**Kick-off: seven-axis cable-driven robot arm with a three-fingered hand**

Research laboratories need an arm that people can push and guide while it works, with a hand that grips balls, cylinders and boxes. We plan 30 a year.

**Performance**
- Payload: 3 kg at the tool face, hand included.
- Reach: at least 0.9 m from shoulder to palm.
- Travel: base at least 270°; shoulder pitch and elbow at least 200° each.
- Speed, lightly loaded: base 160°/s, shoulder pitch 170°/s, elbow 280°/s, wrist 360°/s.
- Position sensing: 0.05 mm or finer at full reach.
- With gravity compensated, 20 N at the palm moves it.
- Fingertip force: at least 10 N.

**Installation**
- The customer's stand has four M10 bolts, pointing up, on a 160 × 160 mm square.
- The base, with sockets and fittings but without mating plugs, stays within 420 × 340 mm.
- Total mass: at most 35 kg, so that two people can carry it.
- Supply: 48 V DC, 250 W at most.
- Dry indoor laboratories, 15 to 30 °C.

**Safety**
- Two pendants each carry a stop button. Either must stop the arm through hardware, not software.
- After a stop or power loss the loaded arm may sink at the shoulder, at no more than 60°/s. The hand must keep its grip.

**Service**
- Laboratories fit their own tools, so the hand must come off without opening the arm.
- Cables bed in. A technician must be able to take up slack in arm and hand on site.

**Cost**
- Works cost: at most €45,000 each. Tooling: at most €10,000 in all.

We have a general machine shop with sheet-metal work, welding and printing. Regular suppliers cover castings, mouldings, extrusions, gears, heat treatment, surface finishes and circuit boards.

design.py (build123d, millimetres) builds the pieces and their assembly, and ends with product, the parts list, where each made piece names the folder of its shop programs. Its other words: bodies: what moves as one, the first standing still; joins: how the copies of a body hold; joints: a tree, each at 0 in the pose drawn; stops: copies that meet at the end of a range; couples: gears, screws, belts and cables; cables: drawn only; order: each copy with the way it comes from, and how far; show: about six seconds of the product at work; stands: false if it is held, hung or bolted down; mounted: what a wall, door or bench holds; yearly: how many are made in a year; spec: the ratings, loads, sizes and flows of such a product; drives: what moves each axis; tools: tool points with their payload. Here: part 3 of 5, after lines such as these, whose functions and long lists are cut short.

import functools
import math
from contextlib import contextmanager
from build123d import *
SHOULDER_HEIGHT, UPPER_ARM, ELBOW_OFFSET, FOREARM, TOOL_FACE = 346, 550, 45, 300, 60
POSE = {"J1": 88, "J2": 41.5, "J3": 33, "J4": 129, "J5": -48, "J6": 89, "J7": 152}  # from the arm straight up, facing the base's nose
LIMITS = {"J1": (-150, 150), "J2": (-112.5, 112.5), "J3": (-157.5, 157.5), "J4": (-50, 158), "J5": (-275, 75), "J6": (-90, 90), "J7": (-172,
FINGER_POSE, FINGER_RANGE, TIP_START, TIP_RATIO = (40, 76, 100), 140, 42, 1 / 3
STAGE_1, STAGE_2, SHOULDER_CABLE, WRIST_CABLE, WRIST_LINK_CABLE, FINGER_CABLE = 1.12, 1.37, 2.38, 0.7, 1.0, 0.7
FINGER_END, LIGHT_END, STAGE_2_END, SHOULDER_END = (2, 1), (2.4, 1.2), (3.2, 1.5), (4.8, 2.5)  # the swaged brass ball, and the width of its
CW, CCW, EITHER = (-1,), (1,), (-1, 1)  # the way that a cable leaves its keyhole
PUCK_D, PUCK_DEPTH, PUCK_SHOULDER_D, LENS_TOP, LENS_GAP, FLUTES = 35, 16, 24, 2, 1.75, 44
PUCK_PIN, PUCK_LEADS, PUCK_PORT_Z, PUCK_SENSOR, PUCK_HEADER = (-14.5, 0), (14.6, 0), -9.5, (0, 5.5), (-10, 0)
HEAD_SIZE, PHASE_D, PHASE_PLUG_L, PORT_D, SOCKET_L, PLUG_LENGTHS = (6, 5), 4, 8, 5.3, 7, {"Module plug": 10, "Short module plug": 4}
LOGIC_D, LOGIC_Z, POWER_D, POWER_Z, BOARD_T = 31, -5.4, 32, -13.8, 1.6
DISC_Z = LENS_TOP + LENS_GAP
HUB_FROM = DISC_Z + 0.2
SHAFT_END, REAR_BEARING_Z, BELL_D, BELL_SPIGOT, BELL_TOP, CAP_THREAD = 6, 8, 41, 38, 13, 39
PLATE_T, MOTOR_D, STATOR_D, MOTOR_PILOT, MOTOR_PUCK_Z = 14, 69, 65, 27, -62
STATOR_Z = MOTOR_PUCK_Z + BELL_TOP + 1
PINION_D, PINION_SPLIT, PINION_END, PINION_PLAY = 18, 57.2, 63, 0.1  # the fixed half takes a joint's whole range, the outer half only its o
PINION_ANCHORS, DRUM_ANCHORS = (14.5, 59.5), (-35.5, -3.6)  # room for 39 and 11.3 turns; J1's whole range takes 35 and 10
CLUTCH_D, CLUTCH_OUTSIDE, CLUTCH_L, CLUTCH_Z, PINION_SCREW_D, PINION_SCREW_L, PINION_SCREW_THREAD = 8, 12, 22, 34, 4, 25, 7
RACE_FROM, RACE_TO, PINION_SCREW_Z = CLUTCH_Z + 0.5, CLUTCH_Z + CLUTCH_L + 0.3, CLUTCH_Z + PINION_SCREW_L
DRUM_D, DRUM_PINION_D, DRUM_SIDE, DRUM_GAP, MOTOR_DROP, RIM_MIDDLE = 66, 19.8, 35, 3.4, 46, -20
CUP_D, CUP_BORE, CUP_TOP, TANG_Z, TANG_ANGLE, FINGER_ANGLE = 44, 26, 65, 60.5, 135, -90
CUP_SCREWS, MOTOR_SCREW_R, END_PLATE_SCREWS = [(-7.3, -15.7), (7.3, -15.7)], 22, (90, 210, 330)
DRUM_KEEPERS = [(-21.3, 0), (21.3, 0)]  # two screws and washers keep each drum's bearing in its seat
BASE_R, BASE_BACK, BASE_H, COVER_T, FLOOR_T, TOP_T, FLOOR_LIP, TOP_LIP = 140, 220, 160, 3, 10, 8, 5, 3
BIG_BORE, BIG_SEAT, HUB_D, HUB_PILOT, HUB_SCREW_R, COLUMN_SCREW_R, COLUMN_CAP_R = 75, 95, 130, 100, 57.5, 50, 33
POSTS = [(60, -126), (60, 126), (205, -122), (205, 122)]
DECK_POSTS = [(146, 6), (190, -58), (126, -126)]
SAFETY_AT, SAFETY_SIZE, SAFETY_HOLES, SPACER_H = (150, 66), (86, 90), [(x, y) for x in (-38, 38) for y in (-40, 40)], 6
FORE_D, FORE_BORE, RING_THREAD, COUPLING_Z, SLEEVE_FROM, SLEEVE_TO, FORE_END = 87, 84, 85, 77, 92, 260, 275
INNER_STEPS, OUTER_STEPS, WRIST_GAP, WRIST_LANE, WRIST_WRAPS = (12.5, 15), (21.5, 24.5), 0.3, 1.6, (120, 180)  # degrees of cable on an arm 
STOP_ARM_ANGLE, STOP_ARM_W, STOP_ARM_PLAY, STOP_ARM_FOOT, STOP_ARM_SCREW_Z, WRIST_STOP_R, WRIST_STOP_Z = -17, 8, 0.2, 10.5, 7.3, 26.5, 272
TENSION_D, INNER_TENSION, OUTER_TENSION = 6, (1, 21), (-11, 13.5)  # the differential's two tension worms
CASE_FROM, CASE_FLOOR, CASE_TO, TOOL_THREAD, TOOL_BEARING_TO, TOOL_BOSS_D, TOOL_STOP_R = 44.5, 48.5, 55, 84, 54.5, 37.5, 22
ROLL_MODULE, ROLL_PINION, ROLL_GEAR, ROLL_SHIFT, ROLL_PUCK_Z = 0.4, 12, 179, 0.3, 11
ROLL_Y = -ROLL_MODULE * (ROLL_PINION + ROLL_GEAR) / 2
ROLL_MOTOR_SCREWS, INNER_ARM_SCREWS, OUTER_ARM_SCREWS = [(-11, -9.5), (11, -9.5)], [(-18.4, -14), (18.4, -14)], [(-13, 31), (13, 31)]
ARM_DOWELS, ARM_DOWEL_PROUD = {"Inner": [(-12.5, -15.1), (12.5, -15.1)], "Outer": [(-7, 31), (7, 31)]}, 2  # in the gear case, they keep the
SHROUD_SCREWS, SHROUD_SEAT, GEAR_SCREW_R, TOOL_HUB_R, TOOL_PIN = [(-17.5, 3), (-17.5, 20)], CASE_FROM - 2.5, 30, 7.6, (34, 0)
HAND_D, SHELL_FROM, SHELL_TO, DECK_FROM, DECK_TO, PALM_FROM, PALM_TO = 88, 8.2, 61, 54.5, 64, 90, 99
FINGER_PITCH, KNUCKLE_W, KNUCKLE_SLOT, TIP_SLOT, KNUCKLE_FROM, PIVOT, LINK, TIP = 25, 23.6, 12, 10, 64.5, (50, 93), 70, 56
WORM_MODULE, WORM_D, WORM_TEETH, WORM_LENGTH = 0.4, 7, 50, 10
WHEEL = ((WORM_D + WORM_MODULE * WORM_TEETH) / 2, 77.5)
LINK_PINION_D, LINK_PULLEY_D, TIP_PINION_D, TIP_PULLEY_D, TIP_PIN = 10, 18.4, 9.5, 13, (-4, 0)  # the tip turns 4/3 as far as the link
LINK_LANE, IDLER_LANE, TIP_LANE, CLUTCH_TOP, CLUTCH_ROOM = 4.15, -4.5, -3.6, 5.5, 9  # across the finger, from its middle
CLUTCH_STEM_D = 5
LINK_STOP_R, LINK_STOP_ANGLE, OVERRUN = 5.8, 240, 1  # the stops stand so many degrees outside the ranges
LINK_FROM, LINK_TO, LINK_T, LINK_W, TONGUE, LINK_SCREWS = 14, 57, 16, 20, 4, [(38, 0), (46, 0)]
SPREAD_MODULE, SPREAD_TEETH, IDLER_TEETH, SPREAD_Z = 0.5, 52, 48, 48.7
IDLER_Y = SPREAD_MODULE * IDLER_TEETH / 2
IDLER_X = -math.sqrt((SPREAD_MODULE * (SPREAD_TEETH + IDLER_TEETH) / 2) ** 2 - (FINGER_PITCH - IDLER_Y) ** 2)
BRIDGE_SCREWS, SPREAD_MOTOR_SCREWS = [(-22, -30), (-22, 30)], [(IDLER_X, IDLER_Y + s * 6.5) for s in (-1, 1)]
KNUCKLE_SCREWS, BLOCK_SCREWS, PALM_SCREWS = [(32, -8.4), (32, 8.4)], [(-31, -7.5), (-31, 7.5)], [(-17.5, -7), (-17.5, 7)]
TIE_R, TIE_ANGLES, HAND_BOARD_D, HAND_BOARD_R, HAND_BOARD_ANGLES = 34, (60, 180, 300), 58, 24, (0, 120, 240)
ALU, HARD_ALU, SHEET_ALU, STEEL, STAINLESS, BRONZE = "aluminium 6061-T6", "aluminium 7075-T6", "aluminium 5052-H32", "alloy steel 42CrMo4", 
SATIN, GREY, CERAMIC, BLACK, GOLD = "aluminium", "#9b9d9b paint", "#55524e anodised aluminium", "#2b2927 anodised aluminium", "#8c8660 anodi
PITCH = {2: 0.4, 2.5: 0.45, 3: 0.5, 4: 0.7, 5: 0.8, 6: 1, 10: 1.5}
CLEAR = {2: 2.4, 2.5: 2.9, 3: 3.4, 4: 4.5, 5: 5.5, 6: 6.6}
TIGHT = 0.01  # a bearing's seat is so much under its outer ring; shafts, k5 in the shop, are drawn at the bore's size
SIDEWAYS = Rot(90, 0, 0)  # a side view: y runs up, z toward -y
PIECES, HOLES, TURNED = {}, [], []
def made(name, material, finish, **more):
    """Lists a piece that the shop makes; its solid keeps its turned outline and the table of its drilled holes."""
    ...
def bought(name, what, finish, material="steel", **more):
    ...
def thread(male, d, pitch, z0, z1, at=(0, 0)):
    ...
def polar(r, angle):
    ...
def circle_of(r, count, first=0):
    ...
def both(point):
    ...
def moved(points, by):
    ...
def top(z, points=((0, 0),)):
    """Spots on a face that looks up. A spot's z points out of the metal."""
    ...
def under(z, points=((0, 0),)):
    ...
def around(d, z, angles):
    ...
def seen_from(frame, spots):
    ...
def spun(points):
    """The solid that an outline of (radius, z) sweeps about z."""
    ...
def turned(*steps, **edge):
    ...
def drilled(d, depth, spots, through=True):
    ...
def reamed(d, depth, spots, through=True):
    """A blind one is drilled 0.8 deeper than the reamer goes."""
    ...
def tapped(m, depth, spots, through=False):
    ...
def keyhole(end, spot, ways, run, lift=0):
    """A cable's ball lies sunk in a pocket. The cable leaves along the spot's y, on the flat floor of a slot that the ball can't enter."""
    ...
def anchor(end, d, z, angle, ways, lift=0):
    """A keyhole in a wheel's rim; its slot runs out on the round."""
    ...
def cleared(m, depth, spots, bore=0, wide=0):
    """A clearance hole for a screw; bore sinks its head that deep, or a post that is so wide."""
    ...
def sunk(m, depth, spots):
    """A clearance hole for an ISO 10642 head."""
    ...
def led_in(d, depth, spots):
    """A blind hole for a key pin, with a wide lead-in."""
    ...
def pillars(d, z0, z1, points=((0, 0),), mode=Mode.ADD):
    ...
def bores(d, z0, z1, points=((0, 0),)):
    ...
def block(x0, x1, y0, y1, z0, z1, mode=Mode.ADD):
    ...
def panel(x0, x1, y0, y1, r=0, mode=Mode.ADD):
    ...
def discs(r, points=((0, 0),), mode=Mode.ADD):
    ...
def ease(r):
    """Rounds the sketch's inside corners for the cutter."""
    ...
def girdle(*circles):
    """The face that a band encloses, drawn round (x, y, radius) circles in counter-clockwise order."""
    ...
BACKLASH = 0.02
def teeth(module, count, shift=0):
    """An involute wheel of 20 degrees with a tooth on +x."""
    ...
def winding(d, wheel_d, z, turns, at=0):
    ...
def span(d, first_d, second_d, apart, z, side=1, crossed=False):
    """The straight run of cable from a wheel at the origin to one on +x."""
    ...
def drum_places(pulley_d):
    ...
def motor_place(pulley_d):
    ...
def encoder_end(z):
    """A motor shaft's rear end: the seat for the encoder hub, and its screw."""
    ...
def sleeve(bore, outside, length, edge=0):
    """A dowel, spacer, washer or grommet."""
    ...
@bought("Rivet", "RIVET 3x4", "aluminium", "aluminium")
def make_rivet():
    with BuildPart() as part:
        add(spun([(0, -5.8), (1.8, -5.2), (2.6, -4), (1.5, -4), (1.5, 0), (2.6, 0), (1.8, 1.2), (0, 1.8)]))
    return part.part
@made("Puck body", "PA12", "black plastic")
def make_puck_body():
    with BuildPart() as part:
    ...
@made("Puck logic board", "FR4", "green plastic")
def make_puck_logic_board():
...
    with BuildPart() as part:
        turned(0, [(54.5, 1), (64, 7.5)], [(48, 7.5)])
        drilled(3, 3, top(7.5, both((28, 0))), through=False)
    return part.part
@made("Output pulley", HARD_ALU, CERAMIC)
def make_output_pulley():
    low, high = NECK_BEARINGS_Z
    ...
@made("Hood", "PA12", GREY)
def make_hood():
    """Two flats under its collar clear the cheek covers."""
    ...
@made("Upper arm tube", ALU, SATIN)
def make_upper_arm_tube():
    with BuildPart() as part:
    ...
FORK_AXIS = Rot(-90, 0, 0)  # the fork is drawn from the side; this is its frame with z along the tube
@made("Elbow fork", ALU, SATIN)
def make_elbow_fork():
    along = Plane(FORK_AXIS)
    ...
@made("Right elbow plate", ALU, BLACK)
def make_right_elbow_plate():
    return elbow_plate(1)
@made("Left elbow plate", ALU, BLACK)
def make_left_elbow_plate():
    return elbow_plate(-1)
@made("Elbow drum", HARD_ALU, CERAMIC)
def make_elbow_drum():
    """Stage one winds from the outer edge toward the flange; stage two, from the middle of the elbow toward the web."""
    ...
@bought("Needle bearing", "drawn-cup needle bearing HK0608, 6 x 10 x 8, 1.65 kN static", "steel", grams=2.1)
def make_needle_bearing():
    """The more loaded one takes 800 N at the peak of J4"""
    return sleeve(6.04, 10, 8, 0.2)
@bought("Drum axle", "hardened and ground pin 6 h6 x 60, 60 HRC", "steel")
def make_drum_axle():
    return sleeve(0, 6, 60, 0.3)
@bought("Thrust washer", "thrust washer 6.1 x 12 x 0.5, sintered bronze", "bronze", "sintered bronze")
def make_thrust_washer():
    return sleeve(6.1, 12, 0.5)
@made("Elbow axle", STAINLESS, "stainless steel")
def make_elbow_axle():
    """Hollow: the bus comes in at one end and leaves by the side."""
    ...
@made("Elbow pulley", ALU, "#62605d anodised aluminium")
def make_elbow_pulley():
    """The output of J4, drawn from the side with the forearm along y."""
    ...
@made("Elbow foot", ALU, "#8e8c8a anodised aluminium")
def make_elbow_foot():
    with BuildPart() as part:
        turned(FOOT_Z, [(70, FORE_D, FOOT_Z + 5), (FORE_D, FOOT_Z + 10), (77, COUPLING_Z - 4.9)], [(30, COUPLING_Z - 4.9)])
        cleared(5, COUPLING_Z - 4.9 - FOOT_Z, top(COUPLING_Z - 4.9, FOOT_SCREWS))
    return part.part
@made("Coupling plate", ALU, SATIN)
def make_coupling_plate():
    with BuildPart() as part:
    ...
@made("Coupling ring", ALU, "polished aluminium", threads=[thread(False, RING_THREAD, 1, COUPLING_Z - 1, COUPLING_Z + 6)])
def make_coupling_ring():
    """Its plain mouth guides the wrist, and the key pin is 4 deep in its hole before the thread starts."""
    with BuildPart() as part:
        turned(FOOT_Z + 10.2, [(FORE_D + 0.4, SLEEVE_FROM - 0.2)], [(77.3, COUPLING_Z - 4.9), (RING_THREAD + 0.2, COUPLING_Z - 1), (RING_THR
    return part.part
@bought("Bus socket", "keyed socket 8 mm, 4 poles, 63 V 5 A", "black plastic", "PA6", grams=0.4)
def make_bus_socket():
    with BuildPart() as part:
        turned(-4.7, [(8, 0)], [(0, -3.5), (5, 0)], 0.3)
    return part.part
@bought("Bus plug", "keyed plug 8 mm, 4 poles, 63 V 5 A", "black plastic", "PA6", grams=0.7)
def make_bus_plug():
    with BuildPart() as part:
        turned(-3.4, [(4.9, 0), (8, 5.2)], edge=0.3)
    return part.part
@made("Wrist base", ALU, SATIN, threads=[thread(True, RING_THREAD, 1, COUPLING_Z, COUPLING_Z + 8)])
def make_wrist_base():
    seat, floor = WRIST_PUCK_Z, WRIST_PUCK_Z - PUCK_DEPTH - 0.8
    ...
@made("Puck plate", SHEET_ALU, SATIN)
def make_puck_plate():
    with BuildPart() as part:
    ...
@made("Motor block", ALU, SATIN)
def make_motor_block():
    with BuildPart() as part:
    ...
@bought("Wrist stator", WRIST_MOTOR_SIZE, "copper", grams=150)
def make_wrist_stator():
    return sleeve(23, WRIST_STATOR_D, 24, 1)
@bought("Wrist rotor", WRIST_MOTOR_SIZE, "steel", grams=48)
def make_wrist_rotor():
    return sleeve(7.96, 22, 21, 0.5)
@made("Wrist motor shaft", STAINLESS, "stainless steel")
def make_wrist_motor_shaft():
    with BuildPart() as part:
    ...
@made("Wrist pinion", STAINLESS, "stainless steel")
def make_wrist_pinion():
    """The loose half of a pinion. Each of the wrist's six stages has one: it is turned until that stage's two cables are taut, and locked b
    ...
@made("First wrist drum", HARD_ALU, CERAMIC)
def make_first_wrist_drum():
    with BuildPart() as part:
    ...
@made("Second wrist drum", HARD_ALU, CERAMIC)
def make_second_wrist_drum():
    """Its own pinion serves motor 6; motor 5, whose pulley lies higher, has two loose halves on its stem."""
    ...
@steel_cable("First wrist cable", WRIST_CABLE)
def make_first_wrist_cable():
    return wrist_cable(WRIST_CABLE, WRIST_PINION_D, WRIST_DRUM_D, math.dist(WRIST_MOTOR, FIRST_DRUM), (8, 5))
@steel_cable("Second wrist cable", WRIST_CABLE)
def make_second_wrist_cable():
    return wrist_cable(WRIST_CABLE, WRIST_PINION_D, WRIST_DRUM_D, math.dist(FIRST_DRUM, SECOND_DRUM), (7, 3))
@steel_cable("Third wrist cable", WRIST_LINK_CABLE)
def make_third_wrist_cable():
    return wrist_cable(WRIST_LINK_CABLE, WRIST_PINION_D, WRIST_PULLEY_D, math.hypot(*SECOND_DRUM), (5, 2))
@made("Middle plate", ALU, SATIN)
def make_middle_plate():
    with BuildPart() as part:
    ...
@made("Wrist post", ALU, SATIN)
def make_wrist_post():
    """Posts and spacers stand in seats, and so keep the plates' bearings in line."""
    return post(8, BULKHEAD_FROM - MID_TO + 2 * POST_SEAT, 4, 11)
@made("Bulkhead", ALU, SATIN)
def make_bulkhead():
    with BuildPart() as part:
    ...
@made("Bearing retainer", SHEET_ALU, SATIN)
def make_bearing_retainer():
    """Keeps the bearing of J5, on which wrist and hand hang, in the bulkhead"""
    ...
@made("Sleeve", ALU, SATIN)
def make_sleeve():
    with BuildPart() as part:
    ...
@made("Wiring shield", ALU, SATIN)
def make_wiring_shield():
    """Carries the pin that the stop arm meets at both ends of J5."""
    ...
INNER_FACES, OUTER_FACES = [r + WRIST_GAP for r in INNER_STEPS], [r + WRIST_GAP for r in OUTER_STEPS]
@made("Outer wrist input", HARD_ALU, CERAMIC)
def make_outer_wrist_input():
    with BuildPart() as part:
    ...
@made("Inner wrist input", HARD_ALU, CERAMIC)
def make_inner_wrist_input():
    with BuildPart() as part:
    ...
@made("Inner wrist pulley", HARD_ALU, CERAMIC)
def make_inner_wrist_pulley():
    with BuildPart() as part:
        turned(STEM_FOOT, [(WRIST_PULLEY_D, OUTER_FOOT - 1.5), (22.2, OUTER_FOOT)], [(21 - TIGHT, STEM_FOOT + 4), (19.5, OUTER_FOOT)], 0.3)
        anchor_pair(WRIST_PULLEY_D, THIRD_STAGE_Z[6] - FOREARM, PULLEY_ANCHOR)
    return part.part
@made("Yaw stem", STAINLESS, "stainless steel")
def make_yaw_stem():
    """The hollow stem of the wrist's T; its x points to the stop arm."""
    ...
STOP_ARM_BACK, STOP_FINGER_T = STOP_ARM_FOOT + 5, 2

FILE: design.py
@made("Stop arm", STEEL, "blackened steel")
def make_stop_arm():
    """Keyed into the stem's head, it reaches down inside the wiring shield and leaves J5 350 degrees; drawn from the side"""
    inner, outer, tip = WRIST_STOP_R - 0.2, WRIST_STOP_R + 3.1, WRIST_STOP_Z - FOREARM - 0.5
    with BuildPart() as part:
        with BuildSketch():
            Polygon((STOP_ARM_FOOT, 11), (STOP_ARM_FOOT, -11), (STOP_ARM_BACK, -11), (inner, -21), (inner, tip), (outer, tip), (outer, -15), (STOP_ARM_BACK, 0), (STOP_ARM_BACK, 11), align=None)
            ease(2.3)
        extrude(amount=STOP_ARM_W / 2, both=True)
        for s in (-1, 1):
            block(STOP_ARM_BACK, 40, -40, 20, *sorted((s * 2, s * STOP_ARM_W)), Mode.SUBTRACT)
            block(STOP_ARM_BACK, 40, -40, tip + 3.2, *sorted((s * STOP_FINGER_T / 2, s * STOP_ARM_W)), Mode.SUBTRACT)
        cleared(4, STOP_ARM_BACK - STOP_ARM_FOOT, [Pos(STOP_ARM_BACK, STOP_ARM_SCREW_Z) * Rot(0, 90, 0)])
    return part.part


@made("Pitch pin", STAINLESS, "stainless steel")
def make_pitch_pin():
    end = INNER_FACES[0] + 4
    with BuildPart() as part:
        turned(-end, [(15, end)], [(11, end)], 0.3)
        drilled(10, 15, around(15, 0, [90]))
    return part.part


INNER_BACK, OUTER_BACK, SPOOL = 17.4, -34, 3
INNER_LOCK = [Pos(10, INNER_TENSION[1], (INNER_FACES[0] + INNER_BACK) / 2) * Rot(0, 90, 0)]
OUTER_LOCK = [Pos(-20, OUTER_TENSION[1], OUTER_BACK + 3) * Rot(0, -90, 0)]


def tension_worm(length):
    """A 1/8 inch hex key winds a differential cable on to its free end; a set screw locks it. Smooth, without a groove"""
    with BuildPart() as part:
        turned(-SPOOL, [(TENSION_D - 0.03, length)], [(3, length)], 0)
        with BuildSketch(Plane.XY.offset(-SPOOL)):
            RegularPolygon(1.6, 6, major_radius=False)
        extrude(amount=length + SPOOL, mode=Mode.SUBTRACT)
        drilled(1.2, 2, around(TENSION_D, -SPOOL / 2, [90]))
    return part.part


@made("Inner tension worm", STAINLESS, "stainless steel")
def make_inner_tension_worm():
    return tension_worm(INNER_BACK - INNER_FACES[0])


@made("Outer tension worm", STAINLESS, "stainless steel")
def make_outer_tension_worm():
    return tension_worm(-OUTER_BACK - OUTER_FACES[0])


@made("Inner pitch arm", HARD_ALU, SATIN)
def make_inner_pitch_arm():
    """Drawn from the side; its two steps are one output of the differential. Its head also keeps the tool's bearing in."""
    face, back = INNER_FACES[0], INNER_BACK
    with BuildPart() as part:
        for r, z in zip(INNER_STEPS, INNER_FACES):
            with BuildSketch(Plane.XY.offset(z)):
                Circle(r)
                panel(-10, 10, 0, CASE_FROM)
                panel(-21.5, 21.5, CASE_FROM - 11, CASE_FROM)
                ease(3.2)
            extrude(amount=back - z)
        for s in (-1, 1):
            block(*sorted((s * 14, s * 21.5)), CASE_FROM - 11, CASE_FROM, 10, back)
        bores(21 - TIGHT, face, face + 4)
        bores(19.2, face, back)
        reamed(TENSION_D, back - face, under(face, [INNER_TENSION]))
        tapped(3, 6.5, INNER_LOCK, through=True)
        keyhole(LIGHT_END, Rot(0, 0, 130) * Pos(INNER_STEPS[1] + 0.65, -6, back), CCW, 9)  # in its back, on the tangent of the second step
        tapped(3, 7, seen_from(FORK_AXIS, top(CASE_FROM, INNER_ARM_SCREWS)))
        reamed(2, 4.2, seen_from(FORK_AXIS, top(CASE_FROM, ARM_DOWELS["Inner"])), through=False)
    return part.part


@made("Outer pitch arm", HARD_ALU, SATIN)
def make_outer_pitch_arm():
    face, back = -INNER_FACES[0], OUTER_BACK
    with BuildPart() as part:
        pillars(24, -OUTER_FACES[0], face)
        pillars(2 * OUTER_STEPS[0], -OUTER_FACES[1], -OUTER_FACES[0])
        pillars(2 * OUTER_STEPS[1], back + 6, -OUTER_FACES[1])
        pillars(40, back, back + 6)
        block(-20, 20, 0, CASE_FROM, back, back + 6)
        bores(21 - TIGHT, face - 4, face)
        bores(19, back + 2, face)
        reamed(TENSION_D, -back - OUTER_FACES[0], top(-OUTER_FACES[0], [OUTER_TENSION]))
        tapped(3, 6.5, OUTER_LOCK, through=True)
        anchor(LIGHT_END, 2 * OUTER_STEPS[1], -OUTER_FACES[1] - WRIST_LANE, WRIST_WRAPS[0] - 90, CW)
        tapped(3, 7, seen_from(FORK_AXIS, top(CASE_FROM, OUTER_ARM_SCREWS)))
        reamed(2, 4.2, seen_from(FORK_AXIS, top(CASE_FROM, ARM_DOWELS["Outer"])), through=False)
    return part.part


ROLL_AT = (0, ROLL_Y)
SHROUD_HOLES = SHROUD_SCREWS + [(-x, 23 - y) for x, y in SHROUD_SCREWS]


@made("Gear case", ALU, BLACK)
def make_gear_case():
    with BuildPart() as part:
        with BuildSketch(Plane.XY.offset(CASE_FROM)):
            Circle(FORE_D / 2)
            discs(BELL_D / 2, [ROLL_AT])
            ease(5.2)
        extrude(amount=CASE_FLOOR + 2 - CASE_FROM)
        pillars(FORE_D, CASE_FROM, CASE_TO)
        bores(FORE_D - 3, CASE_FLOOR, CASE_TO)
        pillars(TOOL_BOSS_D, CASE_FLOOR, TOOL_BEARING_TO + 1.2)
        bores(32 - TIGHT, CASE_FROM, TOOL_BEARING_TO)
        bores(29, CASE_FROM, TOOL_FACE)
        reamed(3, CASE_FLOOR - CASE_FROM, top(CASE_FLOOR, [(0, TOOL_STOP_R)]))  # its pin and the tool plate's meet at both ends of J7
        bores(16, CASE_FROM, CASE_FLOOR - 0.9, [ROLL_AT])
        bores(7, CASE_FROM, CASE_FLOOR, [ROLL_AT])
        sunk(3, CASE_FLOOR - CASE_FROM, top(CASE_FLOOR, INNER_ARM_SCREWS + OUTER_ARM_SCREWS))
        reamed(2.02, ARM_DOWEL_PROUD + 0.3, under(CASE_FROM, ARM_DOWELS["Inner"] + ARM_DOWELS["Outer"]), through=False)
        sunk(2.5, 6, top(CASE_FLOOR + 2, moved(ROLL_MOTOR_SCREWS, ROLL_AT)))
        for at in SHROUD_HOLES:
            in_boss = math.hypot(*at) < TOOL_BOSS_D / 2
            tapped(2, CASE_FLOOR - CASE_FROM - 0.8 * in_boss, under(CASE_FROM, [at]), through=not in_boss)
    return part.part


ROLL_MOTOR = "frameless brushless motor 36 x 15, 48 V, 0.07 Nm rated, 0.2 Nm peak"


@made("Roll motor housing", ALU, SATIN)
def make_roll_motor_housing():
    """The bell seats on its rim, and stays 0.3 short of the step inside."""
    with BuildPart() as part:
        turned(ROLL_PUCK_Z + REAR_BEARING_Z, [(BELL_D, CASE_FROM), (15.96, CASE_FROM + 3)], [(BELL_SPIGOT, ROLL_PUCK_Z + BELL_TOP + 0.3), (36.06, CASE_FROM - 4.5), (11, CASE_FROM - 2), (13 - TIGHT, CASE_FROM + 3)], 0.3)
        tapped(2.5, 4.5, top(CASE_FROM, ROLL_MOTOR_SCREWS), through=True)
    return part.part


@bought("Roll stator", ROLL_MOTOR, "copper", grams=55)
def make_roll_stator():
    return sleeve(19, 36, 15, 0.8)


@bought("Roll rotor", ROLL_MOTOR, "steel", grams=16)
def make_roll_rotor():
    return sleeve(8.06, 18, 13, 0.4)


@made("Roll motor shaft", STAINLESS, "stainless steel")
def make_roll_motor_shaft():
    with BuildPart() as part:
        turned(ROLL_PUCK_Z + SHAFT_END, [(6, ROLL_PUCK_Z + BELL_TOP), (8, CASE_FROM - 2), (6, CASE_FLOOR)], edge=0.3)
        encoder_end(ROLL_PUCK_Z + SHAFT_END)
        reamed(3, 9, top(CASE_FLOOR), through=False)
    return part.part


GEAR_FROM, TOOL_FROM, ROLL_SHANK_D = 50, 55.3, 3.02


@made("Roll pinion", "case-hardening steel 16MnCr5", "steel")
def make_roll_pinion():
    with BuildPart() as part:
        turned(CASE_FLOOR - 8, [(ROLL_SHANK_D, CASE_FLOOR), (3.9, GEAR_FROM - 0.4)], edge=0.2)
        extrude(Pos(0, 0, GEAR_FROM - 0.4) * teeth(ROLL_MODULE, ROLL_PINION, ROLL_SHIFT), amount=5.2)
    return part.part


ROLL_GEAR_BORE, TOOL_SPIGOT_Z = 50, 52.5


@made("Roll gear", STEEL, "steel")
def make_roll_gear():
    with BuildPart() as part:
        extrude(teeth(ROLL_MODULE, ROLL_GEAR, -ROLL_SHIFT), amount=TOOL_FROM - GEAR_FROM)
        bores(ROLL_GEAR_BORE, 0, TOOL_FROM - GEAR_FROM)
        tapped(3, TOOL_FROM - GEAR_FROM, top(TOOL_FROM - GEAR_FROM, circle_of(GEAR_SCREW_R, 4, 45)), through=True)
    return part.part


@made("Tool hub", HARD_ALU, SATIN)
def make_tool_hub():
    with BuildPart() as part:
        turned(CASE_FROM - 1, [(22.2, CASE_FROM), (20, TOOL_SPIGOT_Z - 0.1)], [(10, TOOL_SPIGOT_Z - 0.1)], 0.3)
        tapped(2.5, TOOL_SPIGOT_Z + 0.9 - CASE_FROM, top(TOOL_SPIGOT_Z - 0.1, circle_of(TOOL_HUB_R, 3)), through=True)
    return part.part


@made("Tool plate", ALU, SATIN, threads=[thread(True, TOOL_THREAD, 1, TOOL_FROM, TOOL_FACE)])
def make_tool_plate():
    """One spigot centres it in the bearing, and a second, cut in the same set-up, centres the gear on it."""
    pilot = TOOL_FROM - 2
    with BuildPart() as part:
        turned(TOOL_FROM, [(TOOL_THREAD, TOOL_FACE)], [(8.1, TOOL_FACE)], 0.3)
        pillars(ROLL_GEAR_BORE - 0.02, pilot, TOOL_FROM + 1)
        bores(TOOL_BOSS_D + 1, pilot, TOOL_FROM + 1)
        pillars(22.2, TOOL_BEARING_TO, TOOL_FROM + 1)
        pillars(19.99, TOOL_SPIGOT_Z, TOOL_BEARING_TO)
        bores(8.1, TOOL_SPIGOT_Z, TOOL_FROM + 1)
        sunk(2.5, TOOL_FACE - TOOL_SPIGOT_Z, top(TOOL_FACE, circle_of(TOOL_HUB_R, 3)))
        reamed(3, TOOL_FACE - pilot, top(TOOL_FACE, [(0, -TOOL_STOP_R)]))
        sunk(3, TOOL_FACE - TOOL_FROM, top(TOOL_FACE, circle_of(GEAR_SCREW_R, 4, 45)))
        reamed(3, TOOL_FACE - TOOL_FROM, top(TOOL_FACE, [TOOL_PIN]))
    return part.part


@made("Shroud", "rubber NR", "black rubber")
def make_shroud():
    """Hangs from the gear case, in front of the differential."""
    middle = sum(y for _, y in SHROUD_SCREWS) / 2
    with BuildPart() as part:
        with BuildSketch(Plane.YZ.offset(-21.3)):
            add(girdle((middle - 15, 25, 6), (middle + 10, 25, 6), (middle + 16, CASE_FROM, 0), (middle - 21, CASE_FROM, 0)))
        extrude(amount=1.8)
        block(-21.3, -14.5, middle - 12.5, middle + 12.5, SHROUD_SEAT, CASE_FROM)
        bores(CLEAR[2], SHROUD_SEAT, CASE_FROM, SHROUD_SCREWS)
    return part.part


# ================================================================ hand
TIES, HAND_BOARD_HOLES = [polar(TIE_R, a) for a in TIE_ANGLES], [polar(HAND_BOARD_R, a) for a in HAND_BOARD_ANGLES]
SPREAD_AXES, IDLERS = both((0, FINGER_PITCH)), [(IDLER_X, IDLER_Y), (IDLER_X, -IDLER_Y)]


@made("Hand ring", ALU, "polished aluminium", threads=[thread(False, TOOL_THREAD, 1, -4.5, 1)])
def make_hand_ring():
    with BuildPart() as part:
        turned(-4.5, [(HAND_D, SHELL_FROM - 0.2)], [(TOOL_THREAD, 1), (TOOL_THREAD + 0.2, 4), (79.3, SHELL_FROM - 0.2)], 0.5)
    return part.part


@made("Hand base", ALU, SATIN)
def make_hand_base():
    with BuildPart() as part:
        turned(0, [(82.5, 4), (79, SHELL_FROM), (75.9, 11)], [(8.1, 3.5), (HAND_BOARD_D + 2, 11)])
        cleared(3, 11, under(0, TIES), bore=3.2)
        tapped(3, 3.5, under(0, HAND_BOARD_HOLES), through=True)
        led_in(3.1, 8.2, under(0, [TOOL_PIN]))  # the key pin is 3 deep in it before the ring's thread starts
    return part.part


@made("Hand board", "FR4", "green plastic")
def make_hand_board():
    with BuildPart() as part:
        with BuildSketch():
            Circle(HAND_BOARD_D / 2)
            discs(1.6, HAND_BOARD_HOLES, Mode.SUBTRACT)
            discs(3.5, mode=Mode.SUBTRACT)
        extrude(amount=BOARD_T)
    return part.part


@made("Hand shell", ALU, GOLD)
def make_hand_shell():
    with BuildPart() as part:
        turned(SHELL_FROM, [(HAND_D, SHELL_TO)], [(76, 11), (HAND_D - 3, SHELL_TO)], 0.3)
    return part.part


@made("Hand deck", ALU, SATIN)
def make_hand_deck():
    thick = DECK_TO - DECK_FROM
    with BuildPart() as part:
        turned(DECK_FROM, [(HAND_D - 3.1, SHELL_TO), (HAND_D, DECK_TO)], edge=0.7)
        bores(27 - TIGHT, DECK_TO - 8, DECK_TO, SPREAD_AXES)
        bores(24.6, DECK_FROM, DECK_TO, SPREAD_AXES)
        bores(20.04, DECK_FROM, DECK_TO)
        tapped(3, thick, under(DECK_FROM, TIES), through=True)
        tapped(3, 6.5, under(DECK_FROM, BRIDGE_SCREWS))
        reamed(4, 6.2, under(DECK_FROM, IDLERS[1:]), through=False)
        cleared(3, thick, under(DECK_FROM, KNUCKLE_SCREWS))
        tapped(3, thick, top(DECK_TO, BLOCK_SCREWS), through=True)
    return part.part


@made("Palm block", ALU, SATIN)
def make_palm_block():
    with BuildPart() as part:
        with BuildSketch(Plane.XY.offset(DECK_TO)):
            panel(-36, -13, -12.4, 12.4, 1)
        extrude(amount=PALM_FROM - DECK_TO)
        cleared(3, PALM_FROM - DECK_TO, top(PALM_FROM, BLOCK_SCREWS), bore=3.2)
        cleared(3, PALM_FROM - DECK_TO, under(DECK_TO, PALM_SCREWS), bore=6)
    return part.part


PALM_SIZE, PALM_EDGE = (44, 84, 14), 3


@made("Palm", ALU, GOLD)
def make_palm():
    with BuildPart() as part:
        with BuildSketch(Plane.XY.offset(PALM_FROM)):
            RectangleRounded(*PALM_SIZE)
        extrude(amount=PALM_TO - PALM_FROM)
        fillet(part.edges().group_by(Axis.Z)[-1], PALM_EDGE)
        tapped(3, 6, under(PALM_FROM, PALM_SCREWS))
    return part.part


def inlay_outline(grow=0):
    return girdle((PIVOT[0], PIVOT[1], 6.5 + grow), (27, 72.5, 4.5 + grow), (45, 72.5, 4.5 + grow))


FINGER_MOTOR_TOP, FINGER_MOTOR_L, THRUST_H, SHAFT_FLAT = 65, 45, 3.5, 1.1
WORM_POCKET_TOP, KNUCKLE_TOP = WHEEL[1] + WORM_LENGTH / 2 + THRUST_H + 0.1, PALM_FROM - 0.5
LINK_STOP = moved([polar(LINK_STOP_R, LINK_STOP_ANGLE)], PIVOT)


@made("Knuckle", HARD_ALU, SATIN)
def make_knuckle():
    """Its hollow stub holds the finger's motor, and is the pivot of the spread."""
    half, side = KNUCKLE_W / 2, Plane(SIDEWAYS)
    with BuildPart() as part:
        with BuildSketch(side):
            add(girdle((22.5, KNUCKLE_FROM, 0), (47, KNUCKLE_FROM + 6, 6), (*PIVOT, 10), (22.5, 88, 0)))
            panel(-half, 26, KNUCKLE_FROM, KNUCKLE_TOP)
            ease(5.2)
        extrude(amount=half, both=True)
        with BuildSketch():
            Circle(half)
            panel(0, 70, -half, half)
        extrude(amount=110, mode=Mode.INTERSECT)
        pillars(22.2, DECK_TO, KNUCKLE_FROM)
        pillars(20, SPREAD_Z - 1, DECK_TO)
        bores(16.06, SPREAD_Z - 1, FINGER_MOTOR_TOP)
        with BuildSketch(Plane.XY.offset(KNUCKLE_FROM + 2)):
            panel(3.4, 80, -KNUCKLE_SLOT / 2, KNUCKLE_SLOT / 2, 4.3)
            panel(4, 24.5, -CLUTCH_ROOM, 0, 4.3)
        extrude(amount=40, mode=Mode.SUBTRACT)
        drilled(8.4, WORM_POCKET_TOP - FINGER_MOTOR_TOP, under(FINGER_MOTOR_TOP), through=False)
        reamed(4.48, KNUCKLE_TOP - WORM_POCKET_TOP, under(WORM_POCKET_TOP))
        for s in (-1, 1):
            extrude(SIDEWAYS * Pos(0, 0, s * half) * inlay_outline(0.1), amount=-s * 0.8, mode=Mode.SUBTRACT)
        reamed(3, KNUCKLE_W, seen_from(SIDEWAYS, under(-half, [WHEEL])))
        reamed(3, KNUCKLE_W - 1.6, seen_from(SIDEWAYS, under(0.8 - half, [PIVOT])))
        reamed(3, half - 0.8 - KNUCKLE_SLOT / 2, seen_from(SIDEWAYS, top(half - 0.8, LINK_STOP)))
        tapped(3, 6.5, under(KNUCKLE_FROM, KNUCKLE_SCREWS))
    return part.part


@made("Knuckle inlay", SHEET_ALU, BLACK)
def make_knuckle_inlay():
    with BuildPart() as part:
        extrude(inlay_outline(), amount=0.8)
    return part.part


FINGER_MOTOR = "brushless gear motor 16 x 45, 4.4:1, with 12-bit Hall sensor, 24 V, 2100 rpm, 35 mNm rated, 100 mNm peak"
SPREAD_MOTOR = "flat brushless gear motor 26 x 25, 84:1, with 12-bit Hall sensor, 24 V, 65 rpm, 0.3 Nm rated, 0.8 Nm peak"


@bought("Finger motor", FINGER_MOTOR, "stainless steel", grams=44)
def make_finger_motor():
    with BuildPart() as part:
        turned(-FINGER_MOTOR_L, [(16, 0)], [(0, -15), (3.06, 0)])
    return part.part


@bought("Finger motor shaft", FINGER_MOTOR, "steel", grams=2)
def make_finger_motor_shaft():
    with BuildPart() as part:
        turned(-14.9, [(3, 24.2)], edge=0.2)
        block(-2, 2, SHAFT_FLAT, 2, THRUST_H, 20.5, Mode.SUBTRACT)
    return part.part


@bought("Spread motor", SPREAD_MOTOR, "stainless steel", grams=60, threads=[thread(False, 2, 0.4, 0, -4, (0, s * 6.5)) for s in (-1, 1)])
def make_spread_motor():
    with BuildPart() as part:
        turned(-25, [(26, 0)], [(0, -15), (4.06, 0)])
        bores(2, -4, 0, both((0, 6.5)))
    return part.part


@bought("Spread motor shaft", SPREAD_MOTOR, "steel", grams=2.3)
def make_spread_motor_shaft():
    with BuildPart() as part:
        turned(0, [(4, 23.4)], edge=0.2)
        block(1.5, 2, -2, 2, 18, 23.4, Mode.SUBTRACT)
    return part.part


WORM_LEAD, WORM_TIP, WORM_ROOT = math.pi * WORM_MODULE, WORM_D / 2 + WORM_MODULE, WORM_D / 2 - 1.25 * WORM_MODULE
WORM_FOOT = FINGER_MOTOR_TOP + THRUST_H + 0.1 - WHEEL[1]
WORM_SCREW = around(2 * WORM_ROOT - 0.1, WORM_FOOT + 1.8, [90])[0]
WHEEL_HELIX = math.degrees(math.atan(WORM_MODULE / WORM_D))


def worm_gap(r):
    return WORM_LEAD / 2 + BACKLASH + 2 * (r - WORM_D / 2) * math.tan(math.radians(20))


@made("Worm", STEEL, "steel")
def make_worm():
    """One start, right-handed, greased; it locks itself. Its set screw bears on the shaft's flat."""
    gap = Face(Wire.make_polygon([(r, 0, s * worm_gap(r) / 2) for r, s in ((WORM_ROOT, -1), (WORM_TIP + 0.1, -1), (WORM_TIP + 0.1, 1), (WORM_ROOT, 1))]))
    turn = Solid.sweep(gap, Wire([Edge.make_helix(WORM_LEAD, WORM_LEAD, WORM_D / 2)]), is_frenet=True)
    with BuildPart() as part:
        turned(WORM_FOOT, [(2 * WORM_ROOT - 0.1, -WORM_LENGTH / 2), (2 * WORM_TIP, WORM_LENGTH / 2)], [(3.02, WORM_LENGTH / 2)], 0)
        for k in range(-5, 5):
            add(Pos(0, 0, k * WORM_LEAD) * turn, mode=Mode.SUBTRACT, clean=False)
        tapped(2, 2, [WORM_SCREW], through=True)
    return part.part


@bought("Thrust bearing", "thrust ball bearing F3-8M, 3 x 8 x 3.5", "steel", grams=0.8)
def make_thrust_bearing():
    """One at each end of a worm takes its 160 N of thrust. Drawn as one piece"""
    return sleeve(3.1, 8, THRUST_H, 0.2)


@bought("Worm bush", "plain bush 3 x 4.5 x 3, sintered bronze", "bronze", "sintered bronze")
def make_worm_bush():
    """Carries the free end of the worm's shaft in the knuckle's roof"""
    return sleeve(3.03, 4.5, 3, 0.2)


# The worm wheel drives the fingertip directly, over an idler on the finger's pivot, and the link through a friction clutch.
# When the work holds the link with 1.2 Nm the clutch breaks away and the tip closes on alone; opening to both stops resets it.
SPRING_H, NUT_H, FINGER_END_Z = 0.55, 2.7, KNUCKLE_SLOT / 2 - 0.1


@made("Worm wheel", BRONZE, "bronze", threads=[thread(True, CLUTCH_STEM_D, 0.5, CLUTCH_TOP + 0.3, CLUTCH_ROOM - 0.1)])
def make_worm_wheel():
    """With the pinion of the tip's cable on one side, and the clutch's stem on the other."""
    twist = math.degrees(TONGUE / 2 * math.tan(math.radians(WHEEL_HELIX)) / (WORM_MODULE * WORM_TEETH / 2))
    with BuildPart() as part:
        loft([Pos(0, 0, s * TONGUE / 2) * Rot(0, 0, s * twist) * teeth(WORM_MODULE, WORM_TEETH) for s in (-1, 1)], ruled=True)
        pillars(TIP_PINION_D, -FINGER_END_Z, 0)
        pillars(CLUTCH_STEM_D, 0, CLUTCH_ROOM - 0.1)
        bores(3.05, -FINGER_END_Z, CLUTCH_ROOM)
        anchor(FINGER_END, TIP_PINION_D, IDLER_LANE, 180, EITHER)
    return part.part


@made("Clutch pinion", STAINLESS, "stainless steel")
def make_clutch_pinion():
    """Drives the link. A disc spring presses its flange on the worm wheel with 325 N, and it slips at 0.67 Nm"""
    with BuildPart() as part:
        turned(TONGUE / 2, [(14, TONGUE / 2 + 0.8), (LINK_PINION_D, CLUTCH_TOP)], [(CLUTCH_STEM_D + 0.04, CLUTCH_TOP)], 0.15)
        anchor(FINGER_END, LINK_PINION_D, LINK_LANE, 180, EITHER)
    return part.part


@bought("Clutch spring", "disc spring 10 x 5.2 x 0.5, free height 0.75", "blackened steel", "spring steel", flexible=True)
def make_clutch_spring():
    with BuildPart() as part:
        add(spun([(2.6, 0.05), (4.6, 0), (5, 0), (5, 0.5), (3, SPRING_H), (2.6, SPRING_H)]))
    return part.part


@made("Finger idler", HARD_ALU, CERAMIC)
def make_finger_idler():
    """Runs free on the finger's pivot, and hands the wheel's motion on to the tip"""
    with BuildPart() as part:
        turned(-FINGER_END_Z, [(TIP_PULLEY_D, -TONGUE / 2 - 0.1)], [(3.05, -TONGUE / 2 - 0.1)], 0.2)
        anchor(FINGER_END, TIP_PULLEY_D, IDLER_LANE, 0, EITHER)
        anchor(FINGER_END, TIP_PULLEY_D, TIP_LANE, 180, EITHER)
    return part.part


def finger_cable(first_d, second_d, apart, lane):
    """Swaged to length, with no tensioner"""
    with BuildPart() as part:
        winding(FINGER_CABLE, first_d, lane, 1)
        for side in (-1, 1):
            span(FINGER_CABLE, first_d, second_d, apart, lane, side)
        winding(FINGER_CABLE, second_d, lane, 1, apart)
    return part.part


@steel_cable("Finger cable", FINGER_CABLE, ENDLESS)
def make_finger_cable():
    return finger_cable(LINK_PINION_D, LINK_PULLEY_D, math.dist(WHEEL, PIVOT), LINK_LANE)


@steel_cable("Fingertip cable", FINGER_CABLE, ENDLESS)
def make_fingertip_cable():
    return finger_cable(TIP_PULLEY_D, TIP_PULLEY_D, LINK, TIP_LANE)


LINK_EDGE, TIP_THROAT, STOP_GROOVE = 1.2, 8.2, 2.5


@made("Finger link", HARD_ALU, SATIN)
def make_finger_link():
    """A pin of the knuckle runs in the groove of its pulley, and stops it open and shut. The nose at its other end stops the opening tip."""
    end = TIP_SLOT / 2 - 0.1
    nose = [(Pos(LINK, 0) * Rot(0, 0, TIP_START - OVERRUN) * Pos(TIP_THROAT - 1, y)).position for y in (-3.5, -2)]
    with BuildPart() as part:
        with BuildSketch(Plane.XY.offset(-TONGUE / 2)):
            panel(LINK_FROM, LINK_TO, -LINK_T / 2, LINK_T / 2, 1)
        extrude(amount=(LINK_W + TONGUE) / 2)
        chamfer(part.edges().group_by(Axis.Z)[-1], LINK_EDGE * 0.75)
        with BuildSketch():
            panel(0, LINK, -5.5, 5.5)
            discs(LINK_PULLEY_D / 2)
            add(girdle((LINK, 0, 7), *((x, y, 1) for x, y, _ in nose)))
        extrude(amount=TONGUE / 2, both=True)
        pillars(LINK_PULLEY_D, TONGUE / 2, FINGER_END_Z)
        pillars(14, TONGUE / 2, end, [(LINK, 0)])
        with BuildSketch(Plane.XY.offset(FINGER_END_Z)):
            SlotArc(Edge.make_circle(LINK_STOP_R, start_angle=LINK_STOP_ANGLE - FINGER_RANGE - OVERRUN / 2, end_angle=LINK_STOP_ANGLE + OVERRUN / 2), 3.1)
        extrude(amount=-STOP_GROOVE, mode=Mode.SUBTRACT)
        reamed(4.48, FINGER_END_Z + TONGUE / 2, top(FINGER_END_Z))
        reamed(4.48, end + TONGUE / 2, top(end, [(LINK, 0)]))
        tapped(2, 6, under(-TONGUE / 2, LINK_SCREWS))
        anchor(FINGER_END, LINK_PULLEY_D, LINK_LANE, 270, EITHER)
    return part.part


@bought("Finger bush", "plain bush 3 x 4.5 x 6.8, sintered bronze", "bronze", "sintered bronze")
def make_finger_bush():
    return sleeve(3.03, 4.5, 6.8)


@made("Finger cover", HARD_ALU, SATIN)
def make_finger_cover():
    """The other half of the link; the tip's cable runs in its grooves."""
    with BuildPart() as part:
        with BuildSketch(Plane.XY.offset(-LINK_W / 2)):
            panel(LINK_FROM, LINK_TO, -LINK_T / 2, LINK_T / 2, 1)
        extrude(amount=(LINK_W - TONGUE) / 2)
        chamfer(part.edges().group_by(Axis.Z)[0], LINK_EDGE * 0.75)
        with BuildSketch(Plane.XY.offset(-TONGUE / 2)):
            for s in (-1, 1):
                panel(0, LINK, *sorted((s * (TIP_PULLEY_D / 2 - 0.8), s * (TIP_PULLEY_D / 2 + 0.9))))
        extrude(amount=-2.4, mode=Mode.SUBTRACT)
        cleared(2, (LINK_W - TONGUE) / 2, under(-LINK_W / 2, LINK_SCREWS), bore=2.2)
    return part.part


@made("Tip pulley", HARD_ALU, CERAMIC)
def make_tip_pulley():
    with BuildPart() as part:
        turned(0, [(TIP_PULLEY_D, 2.8)], [(3.04, 2.8)], 0.2)
        reamed(2, 2.8, top(2.8, [TIP_PIN]))  # the dowel, m6, is tight in it
        anchor(FINGER_END, TIP_PULLEY_D, TIP_LANE + TIP_SLOT / 2, 270, EITHER)
    return part.part


TIP_W, TIP_ROOT, TIP_END, TIP_EDGE = 20, 9, 5.5, 3


@made("Fingertip", HARD_ALU, SATIN)
def make_fingertip():
    with BuildPart() as part:
        extrude(girdle((0, 0, TIP_ROOT), (TIP - TIP_END, 1.5, TIP_END)), amount=TIP_W / 2, both=True)
        fillet(part.edges().filter_by(Plane.XY), TIP_EDGE)
        block(-10, TIP_THROAT, -10, 10, -TIP_SLOT / 2, TIP_SLOT / 2, Mode.SUBTRACT)
        reamed(2.98, TIP_W, under(-TIP_W / 2))
        reamed(2, (TIP_W - TIP_SLOT) / 2, under(-TIP_W / 2, [TIP_PIN]))
    return part.part


SPREAD_W, SPREAD_PINION_W, SPREAD_BORE = 5.6, 5, 19.935  # the pinion runs 0.5 clear of deck and bridge

@made("Spread gear", HARD_ALU, CERAMIC)
def make_spread_gear():
    with BuildPart() as part:
        extrude(teeth(SPREAD_MODULE, SPREAD_TEETH), amount=SPREAD_W)
        pillars(22.2, SPREAD_W, DECK_TO - 8 - SPREAD_Z)
        bores(SPREAD_BORE, 0, 10)
    return part.part


D_HOLE = [[round(v, 3) for v in polar(2.04, a)] for a in range(42, 319, 12)]  # for a 4 mm shaft with a flat of 3.5


@made("Spread pinion", BRONZE, "bronze")
def make_spread_pinion():
    with BuildPart() as part:
        extrude(teeth(SPREAD_MODULE, IDLER_TEETH), amount=SPREAD_PINION_W)
        extrude(Face(Wire.make_polygon(D_HOLE)), amount=SPREAD_PINION_W, mode=Mode.SUBTRACT)
    return part.part


@made("Spread idler", BRONZE, "bronze")
def make_spread_idler():
    with BuildPart() as part:
        extrude(teeth(SPREAD_MODULE, IDLER_TEETH), amount=SPREAD_W)
        bores(4.05, 0, SPREAD_W)
    return part.part


BRIDGE_TOP = DECK_FROM - SPACER_H


@made("Spread bridge", SHEET_ALU, SATIN)
def make_spread_bridge():
    with BuildPart() as part:
        with BuildSketch():
            panel(-29, -14, -34, 34, 6)
            discs(2.5, IDLERS[:1], Mode.SUBTRACT)
            discs(CLEAR[3] / 2, BRIDGE_SCREWS, Mode.SUBTRACT)
        extrude(amount=-3)
        sunk(2, 3, top(0, SPREAD_MOTOR_SCREWS))
    return part.part


# ================================================================ putting it together
PLACES, BODIES, JOINS, JOINTS, COUPLES, STOPS, CABLES, STEPS = {}, {"base": []}, [], [], [], [], [], [[]]
UP, DOWN = (0, 0, 1), (0, 0, -1)
SCREW_KINDS = {"Cap": "ISO4762", "Button": "ISO7380", "Countersunk": "ISO10642", "Set": "ISO4026"}  # all are set with medium threadlocker
BEARINGS = {"685": (5, 11, 5), "686": (6, 13, 5), "688": (8, 16, 5), "6900": (10, 22, 6), "6702": (15, 21, 4), "6704": (20, 27, 4), "6805": (25, 37, 7),
            "6810": (50, 65, 7), "6815": (BIG_BORE, BIG_SEAT, 10), "3804": (20, 32, 10), "3904": (20, 37, 13), "3807": (35, 47, 10), "3815": (BIG_BORE, BIG_SEAT, 15)}
CIRCLIPS = {15: (14.3, 18.7, 1, 3.6), 20: (19, 24.2, 1.2, 4), 35: (33, 40.8, 1.5, 5.6)}


def point(frame, *p):
    return [round(v, 3) for v in (frame * Pos(*p)).position]


def heading(frame, *way):
    return [round(v, 6) for v in (frame * Pos(*way)).position - frame.position]


def copy(piece, body, place):
    PLACES.setdefault(piece, []).append(place)
    name = f"{piece}-{len(PLACES[piece])}"
    BODIES.setdefault(body, []).append(name)
    return name


def put(names, frame, way=UP, travel=60, path=()):
    """path: several moves, from the place outward."""
    STEPS[-1].append({"put": names, **({"path": [heading(frame, *move) for move in path]} if path else {"from": heading(frame, *way), "travel": travel})})


def join(first, second, how="press"):
    JOINS.append([first, second, how])


def fit(piece, body, place, way=UP, travel=60, into=None, how="press"):
    """One copy, brought in along a direction of its own frame."""
    name = copy(piece, body, place)
    put([name], place, way, travel)
    if into:
        join(name, into, how)
    return name


@contextmanager
def aside(name, frame, way=UP, travel=200, path=()):
    """What is built on the bench first, and then goes in as one."""
    STEPS.append([])
    yield
    steps = STEPS.pop()
    STEPS[-1].append({"group": name, "steps": steps})
    put(["@" + name], frame, way, travel, path)


def screws(kind, m, length, body, frame, spots, sink=0):
    piece = f"{kind} screw M{m}x{length}"
    PIECES[piece] = {"bought": f"{SCREW_KINDS[kind]} M{m}x{length}", "finish": "stainless steel" if m == 2.5 or kind == "Countersunk" and m == 6 else "blackened steel"}
    for spot in spots:
        fit(piece, body, frame * spot * Pos(0, 0, -sink), UP, length + sink + 2)


def dowel(d, length, body, place, *seats):
    """It stands on its place, and is pressed in from above."""
    piece = f"Dowel {d}x{length}"
    PIECES[piece] = {"bought": f"ISO2338 {d}x{length}"}
    name = fit(piece, body, place, UP, length + 4)
    for seat in seats:
        join(name, seat)
    return name


def spacer(bore, outside, length, body, place, way=UP, travel=20):
    piece = f"Spacer {bore}x{outside}x{length}"
    PIECES[piece] = {"bought": f"spacer {bore} x {outside} x {length}", "finish": "steel", "material": "aluminium" if length > 2 else "steel"}
    return fit(piece, body, place, way, travel)


def grommet(bore, hole, length, body, place, seat):
    """Lines a hole that cables pass. Drawn without its lips"""
    piece = f"Grommet {bore}x{hole}x{length}"
    PIECES[piece] = {"bought": f"cable grommet {bore} x {hole} x {length}", "finish": "black rubber", "material": "rubber EPDM"}
    fit(piece, body, place, UP, length + 6, seat)


def clip(size, body, place, way=DOWN, travel=50):
    PIECES[f"Circlip {size}"] = {"bought": f"circlip DIN 471 {size}", "finish": "blackened steel", "material": "spring steel", "flexible": True}
    return fit(f"Circlip {size}", body, place, way, travel)


def bearing(size, inner_body, outer_body, place, way=UP, travel=30, shaft=None, seat=None):
    """Returns its inner and its outer ring."""
    listed = size in ("685", "686", "688", "6900", "6805")
    what = f"BEARING {size}" if listed else "{} ball bearing {}-2Z, {} x {} x {}".format("double-row" if size[0] == "3" else "thin-section", size, *BEARINGS[size])
    rings = []
    for ring, body, mate in (("inner", inner_body, shaft), ("outer", outer_body, seat)):
        PIECES[f"{size} {ring} ring"] = {"bought": what, "finish": "steel", "material": "steel"}
        rings.append(copy(f"{size} {ring} ring", body, place))
        if mate:
            join(rings[-1], mate)
    put(rings, place, way, travel)
    return rings


def hinge(name, on, moves, frame, axis=UP, span=None):
    JOINTS.append({"name": name, "type": "hinge", "on": on, "moves": moves, "at": point(frame, 0, 0, 0), "axis": heading(frame, *axis), **({"range": list(span)} if span else {})})


def stops(joint, first, second):
    """The two copies that meet at both ends of an axis."""
    STOPS.extend({"joint": joint, "at": end - POSE[joint], "between": [first, second]} for end in LIMITS[joint])


def wind(piece, body, place, follows, drive, wheels, crossed=False):
    """A steel cable, wound in place on the follower's wheel and the driver's."""
    name = copy(piece, body, place)
    STEPS[-1].append({"put": [name], "in_place": "wound"})
    COUPLES.append({"follows": follows, "drive": drive, "between": list(wheels), "belt": name, **({"crossed": True} if crossed else {})})


def pointing(start, end, z, flipped=False):
    """At start, with x toward end."""
    return Pos(*start, z) * Rot(0, 0, math.degrees(math.atan2(end[1] - start[1], end[0] - start[0]))) * Rot(180 * flipped, 0, 0)


# ---------------------------------------------------------------- the links, as they stand
BASE = Rot(0, 0, 90)
TURRET = Pos(0, 0, SHOULDER_HEIGHT) * Rot(0, 0, POSE["J1"] - 90)
CARRIER = TURRET * Rot(0, POSE["J2"], 0)
UPPER = CARRIER * Rot(0, 0, POSE["J3"])
ELBOW = UPPER * Pos(ELBOW_OFFSET, 0, UPPER_ARM) * Rot(0, POSE["J4"], 0)
FORE = ELBOW * Pos(-ELBOW_OFFSET, 0, 0)
YAW = FORE * Pos(0, 0, FOREARM) * Rot(0, 0, POSE["J5"])
WRIST = YAW * Rot(0, POSE["J6"], 0)
TOOL = WRIST * Rot(0, 0, POSE["J7"])
HAND = TOOL * Pos(0, 0, TOOL_FACE)
FORK = UPPER * Pos(0, 0, UPPER_ARM) * SIDEWAYS
LINKS = ["base", "turret", "carrier", "upper arm", "forearm", "yaw link", "pitch link", "hand"]
for k, (axis_name, frame) in enumerate(zip(POSE, (TURRET, CARRIER, UPPER, ELBOW, YAW, WRIST, TOOL))):
    hinge(axis_name, LINKS[k], LINKS[k + 1], frame, (0, 1, 0) if k % 2 else UP, [v - POSE[axis_name] for v in LIMITS[axis_name]])
MOTORS, PUCKS, PORT = {}, {}, around(PUCK_D, PUCK_PORT_Z, [-90])[0]


def plug_of(number):
    return "Module plug" if number < 5 else "Short module plug"


def encoder_and_puck(number, body, shaft, seat, frame):
    rotor = f"rotor {number}"
    with aside(f"encoder {number}", frame, DOWN, 40):
        hub = fit("Encoder hub", rotor, frame)
        fit("Encoder disc", rotor, frame * Pos(0, 0, DISC_Z), DOWN, 10, hub, "glue")
    screws("Cap", 2, 10, rotor, frame, under(HUB_FROM))
    dowel(2, 5, body, frame * under(3.5, [PUCK_PIN])[0], seat)
    with aside(f"puck {number}", frame, DOWN, 40):
        shell = fit("Puck body", body, frame)
        with aside(f"logic board {number}", frame, DOWN, 30):
            logic = fit("Puck logic board", body, frame * Pos(0, 0, LOGIC_Z), into=shell, how="glue")
            fit("Encoder head", body, frame * Pos(*PUCK_SENSOR), UP, 10, logic, "solder")
            pins = fit("Board connector", body, frame * Pos(*PUCK_HEADER, POWER_Z + BOARD_T), DOWN, 20, logic, "solder")
        with aside(f"power board {number}", frame, DOWN, 20):
            power = fit("Puck power board", body, frame * Pos(0, 0, POWER_Z), into=shell, how="glue")
            fit("Phase socket", body, frame * Pos(*PUCK_LEADS), UP, 10, power, "solder")
        join(power, pins, "solder")
        socket = fit("Module socket", body, frame * PORT, UP, 12, shell, "glue")
    fit("Disc spring", body, frame * Pos(0, 0, -PUCK_DEPTH - 0.8), DOWN, 20)
    PUCKS[number] = body, frame, socket


def phase_plug(body, frame, seat):
    fit("Phase plug", body, frame * Pos(*PUCK_LEADS), DOWN, 30, seat, "glue")
    grommet(2.5, PHASE_D, BELL_TOP - PHASE_PLUG_L, body, frame * Pos(*PUCK_LEADS, PHASE_PLUG_L), seat)

def plug_in(number):
    body, frame, socket = PUCKS[number]
    plug = copy(plug_of(number), body, frame * PORT)
    put([plug], frame, path=[(0, -2.7, 0), (0, 0, -25)] if number in (5, 6) else [(0, -6, 0)])
    join(plug, socket)


def motor_bell(number, body, housing, shaft, frame):
    with aside(f"bell {number}", frame, DOWN, 30):
        bell = fit("Motor bell", body, frame, into=housing)
        phase_plug(body, frame, bell)
        bearing("686", f"rotor {number}", body, frame * Pos(0, 0, REAR_BEARING_Z), shaft=shaft, seat=bell)
    encoder_and_puck(number, body, shaft, bell, frame)
    fit("Puck cap", body, frame, DOWN, 20)
    plug_in(number)


def arm_motor(number, body, frame, port, travel=100, longer=0):
    """Builds a motor, screws it to its plate and returns its shaft, on whose half of the pinion both cables run."""
    rotor, rear = f"rotor {number}", frame * Pos(0, 0, -longer)
    kind, motor = ("Elbow", "Elbow motor") if longer else ("Arm", "Motor")
    hinge(rotor, body, rotor, frame)
    with aside(f"motor {number}", frame, DOWN, travel + 70):
        plate = fit("Motor end plate", body, frame)
        inner, _ = bearing("6900", rotor, body, frame * Pos(0, 0, -3), seat=plate)
        fit("Bore circlip", body, frame * Pos(0, 0, 3.05), UP, 10)
        with aside(f"shaft {number}", frame, UP, 70 + longer):
            shaft = fit(f"{motor} shaft", rotor, frame, into=inner)
            fit("Roller clutch", rotor, frame * Pos(0, 0, CLUTCH_Z), UP, 30, shaft)
        magnets = fit(f"{kind} rotor", rotor, rear * Pos(0, 0, STATOR_Z + 2), DOWN, 50 + longer, shaft, "glue")
        with aside(f"housing {number}", frame, DOWN, 70 + longer):
            housing = fit(f"{motor} housing", body, frame)
            stator = fit(f"{kind} stator", body, rear * Pos(0, 0, STATOR_Z), UP, 50 + longer, housing, "glue")
        screws("Countersunk", 3, 6, body, frame, around(MOTOR_D, -7.5, END_PLATE_SCREWS))
        motor_bell(number, body, housing, shaft, rear * Pos(0, 0, MOTOR_PUCK_Z) * Rot(0, 0, port))
        with aside(f"outer pinion {number}", frame, UP, 40):
            outer = fit("Outer pinion", rotor, frame)  # it slips on its clutch only while the cables are tensioned, and is listed with the rotor
            dowel(2.5, 6, rotor, frame * around(PINION_D - 7, TANG_Z, [TANG_ANGLE])[0], outer)
        PIECES["Pinion screw"] = {"bought": f"socket shoulder screw {PINION_SCREW_D} x {PINION_SCREW_L}, M3 x {PINION_SCREW_THREAD}, with thread lock", "finish": "blackened steel", "material": "steel",
                                  "threads": [thread(True, 3, PITCH[3], -PINION_SCREW_L, -PINION_SCREW_L - PINION_SCREW_THREAD)]}
        fit("Pinion screw", rotor, frame * Pos(0, 0, PINION_SCREW_Z), UP, 40)  # its shoulder seats in the shaft, and leaves the outer half free to slip
    screws("Countersunk", 4, 20, body, frame, top(PLATE_T, circle_of(MOTOR_SCREW_R, 4, 45)))
    MOTORS[number] = [stator, magnets]
    return shaft


def tensioner(number, body, frame, travel=60):
    with aside(f"tensioner {number}", frame, UP, travel):
        cup = fit("Tensioner cup", body, frame)
        fit("Tensioner finger", body, frame * around(CUP_D, TANG_Z, [FINGER_ANGLE])[0], UP, 20, cup, "glue")
    screws("Cap", 3, 30, body, frame, top(CUP_TOP, CUP_SCREWS), CUP_SINK)


def drive(number, body, frame, plate, pulley_d, port):
    """Two drums and a motor on their plate."""
    drums, shaft = [], arm_motor(number, body, frame * Pos(*motor_place(pulley_d)), port)
    for side, at in zip("ab", drum_places(pulley_d)):
        name, place = f"drum {number}{side}", frame * Pos(*at)
        hinge(name, body, name, place)
        inner, _ = bearing("3904", name, body, place, DOWN, 30, seat=plate)
        for spot in under(0, DRUM_KEEPERS):
            spacer(3.2, 9, 0.8, body, place * spot)
        screws("Button", 3, 6, body, place, under(-0.8, DRUM_KEEPERS))
        drums.append(fit("Drum", name, place, UP, 70, inner))
        clip(20, name, place * Pos(0, 0, -1.25))
    return drums, shaft


def cable_drive(number, body, frame, pulley_d, wheels, pulley, output, cable):
    """Stage two, then stage one, then the tensioner. Each drum pulls one way."""
    drums, shaft = wheels
    for k, (side, at) in enumerate(zip("ab", drum_places(pulley_d))):
        wind(cable, body, frame * pointing((0, 0), at, RIM_MIDDLE, k), f"drum {number}{side}", output, (drums[k], pulley), crossed=True)
    for k, (side, at) in list(enumerate(zip("ab", drum_places(pulley_d))))[::-1]:
        wind("First stage cable", body, frame * pointing(motor_place(pulley_d), at, sum(PINION_ANCHORS) / 2, not k), f"rotor {number}", f"drum {number}{side}", (shaft, drums[k]))
    tensioner(number, body, frame * Pos(*motor_place(pulley_d)))


# ---------------------------------------------------------------- base and J1
fit("Base floor", "base", BASE)
for piece, feet in (("Base post", POSTS), ("Deck post", DECK_POSTS), ("Yaw stop", YAW_STOPS)):
    for foot in feet:
        fit(piece, "base", BASE * Pos(*foot, FLOOR_T))
        screws("Countersunk", 6, 20, "base", BASE, under(0, [foot]))
SAFETY = BASE * Pos(*SAFETY_AT, FLOOR_T + SPACER_H)
for spot in top(-SPACER_H, SAFETY_HOLES):
    spacer(3.2, 6, SPACER_H, "base", SAFETY * spot)
fit("Safety board", "base", SAFETY, UP, 160)
screws("Cap", 3, 14, "base", SAFETY, top(BOARD_T, SAFETY_HOLES))
SPINDLE = TURRET * Pos(0, 0, -SHOULDER_HEIGHT)
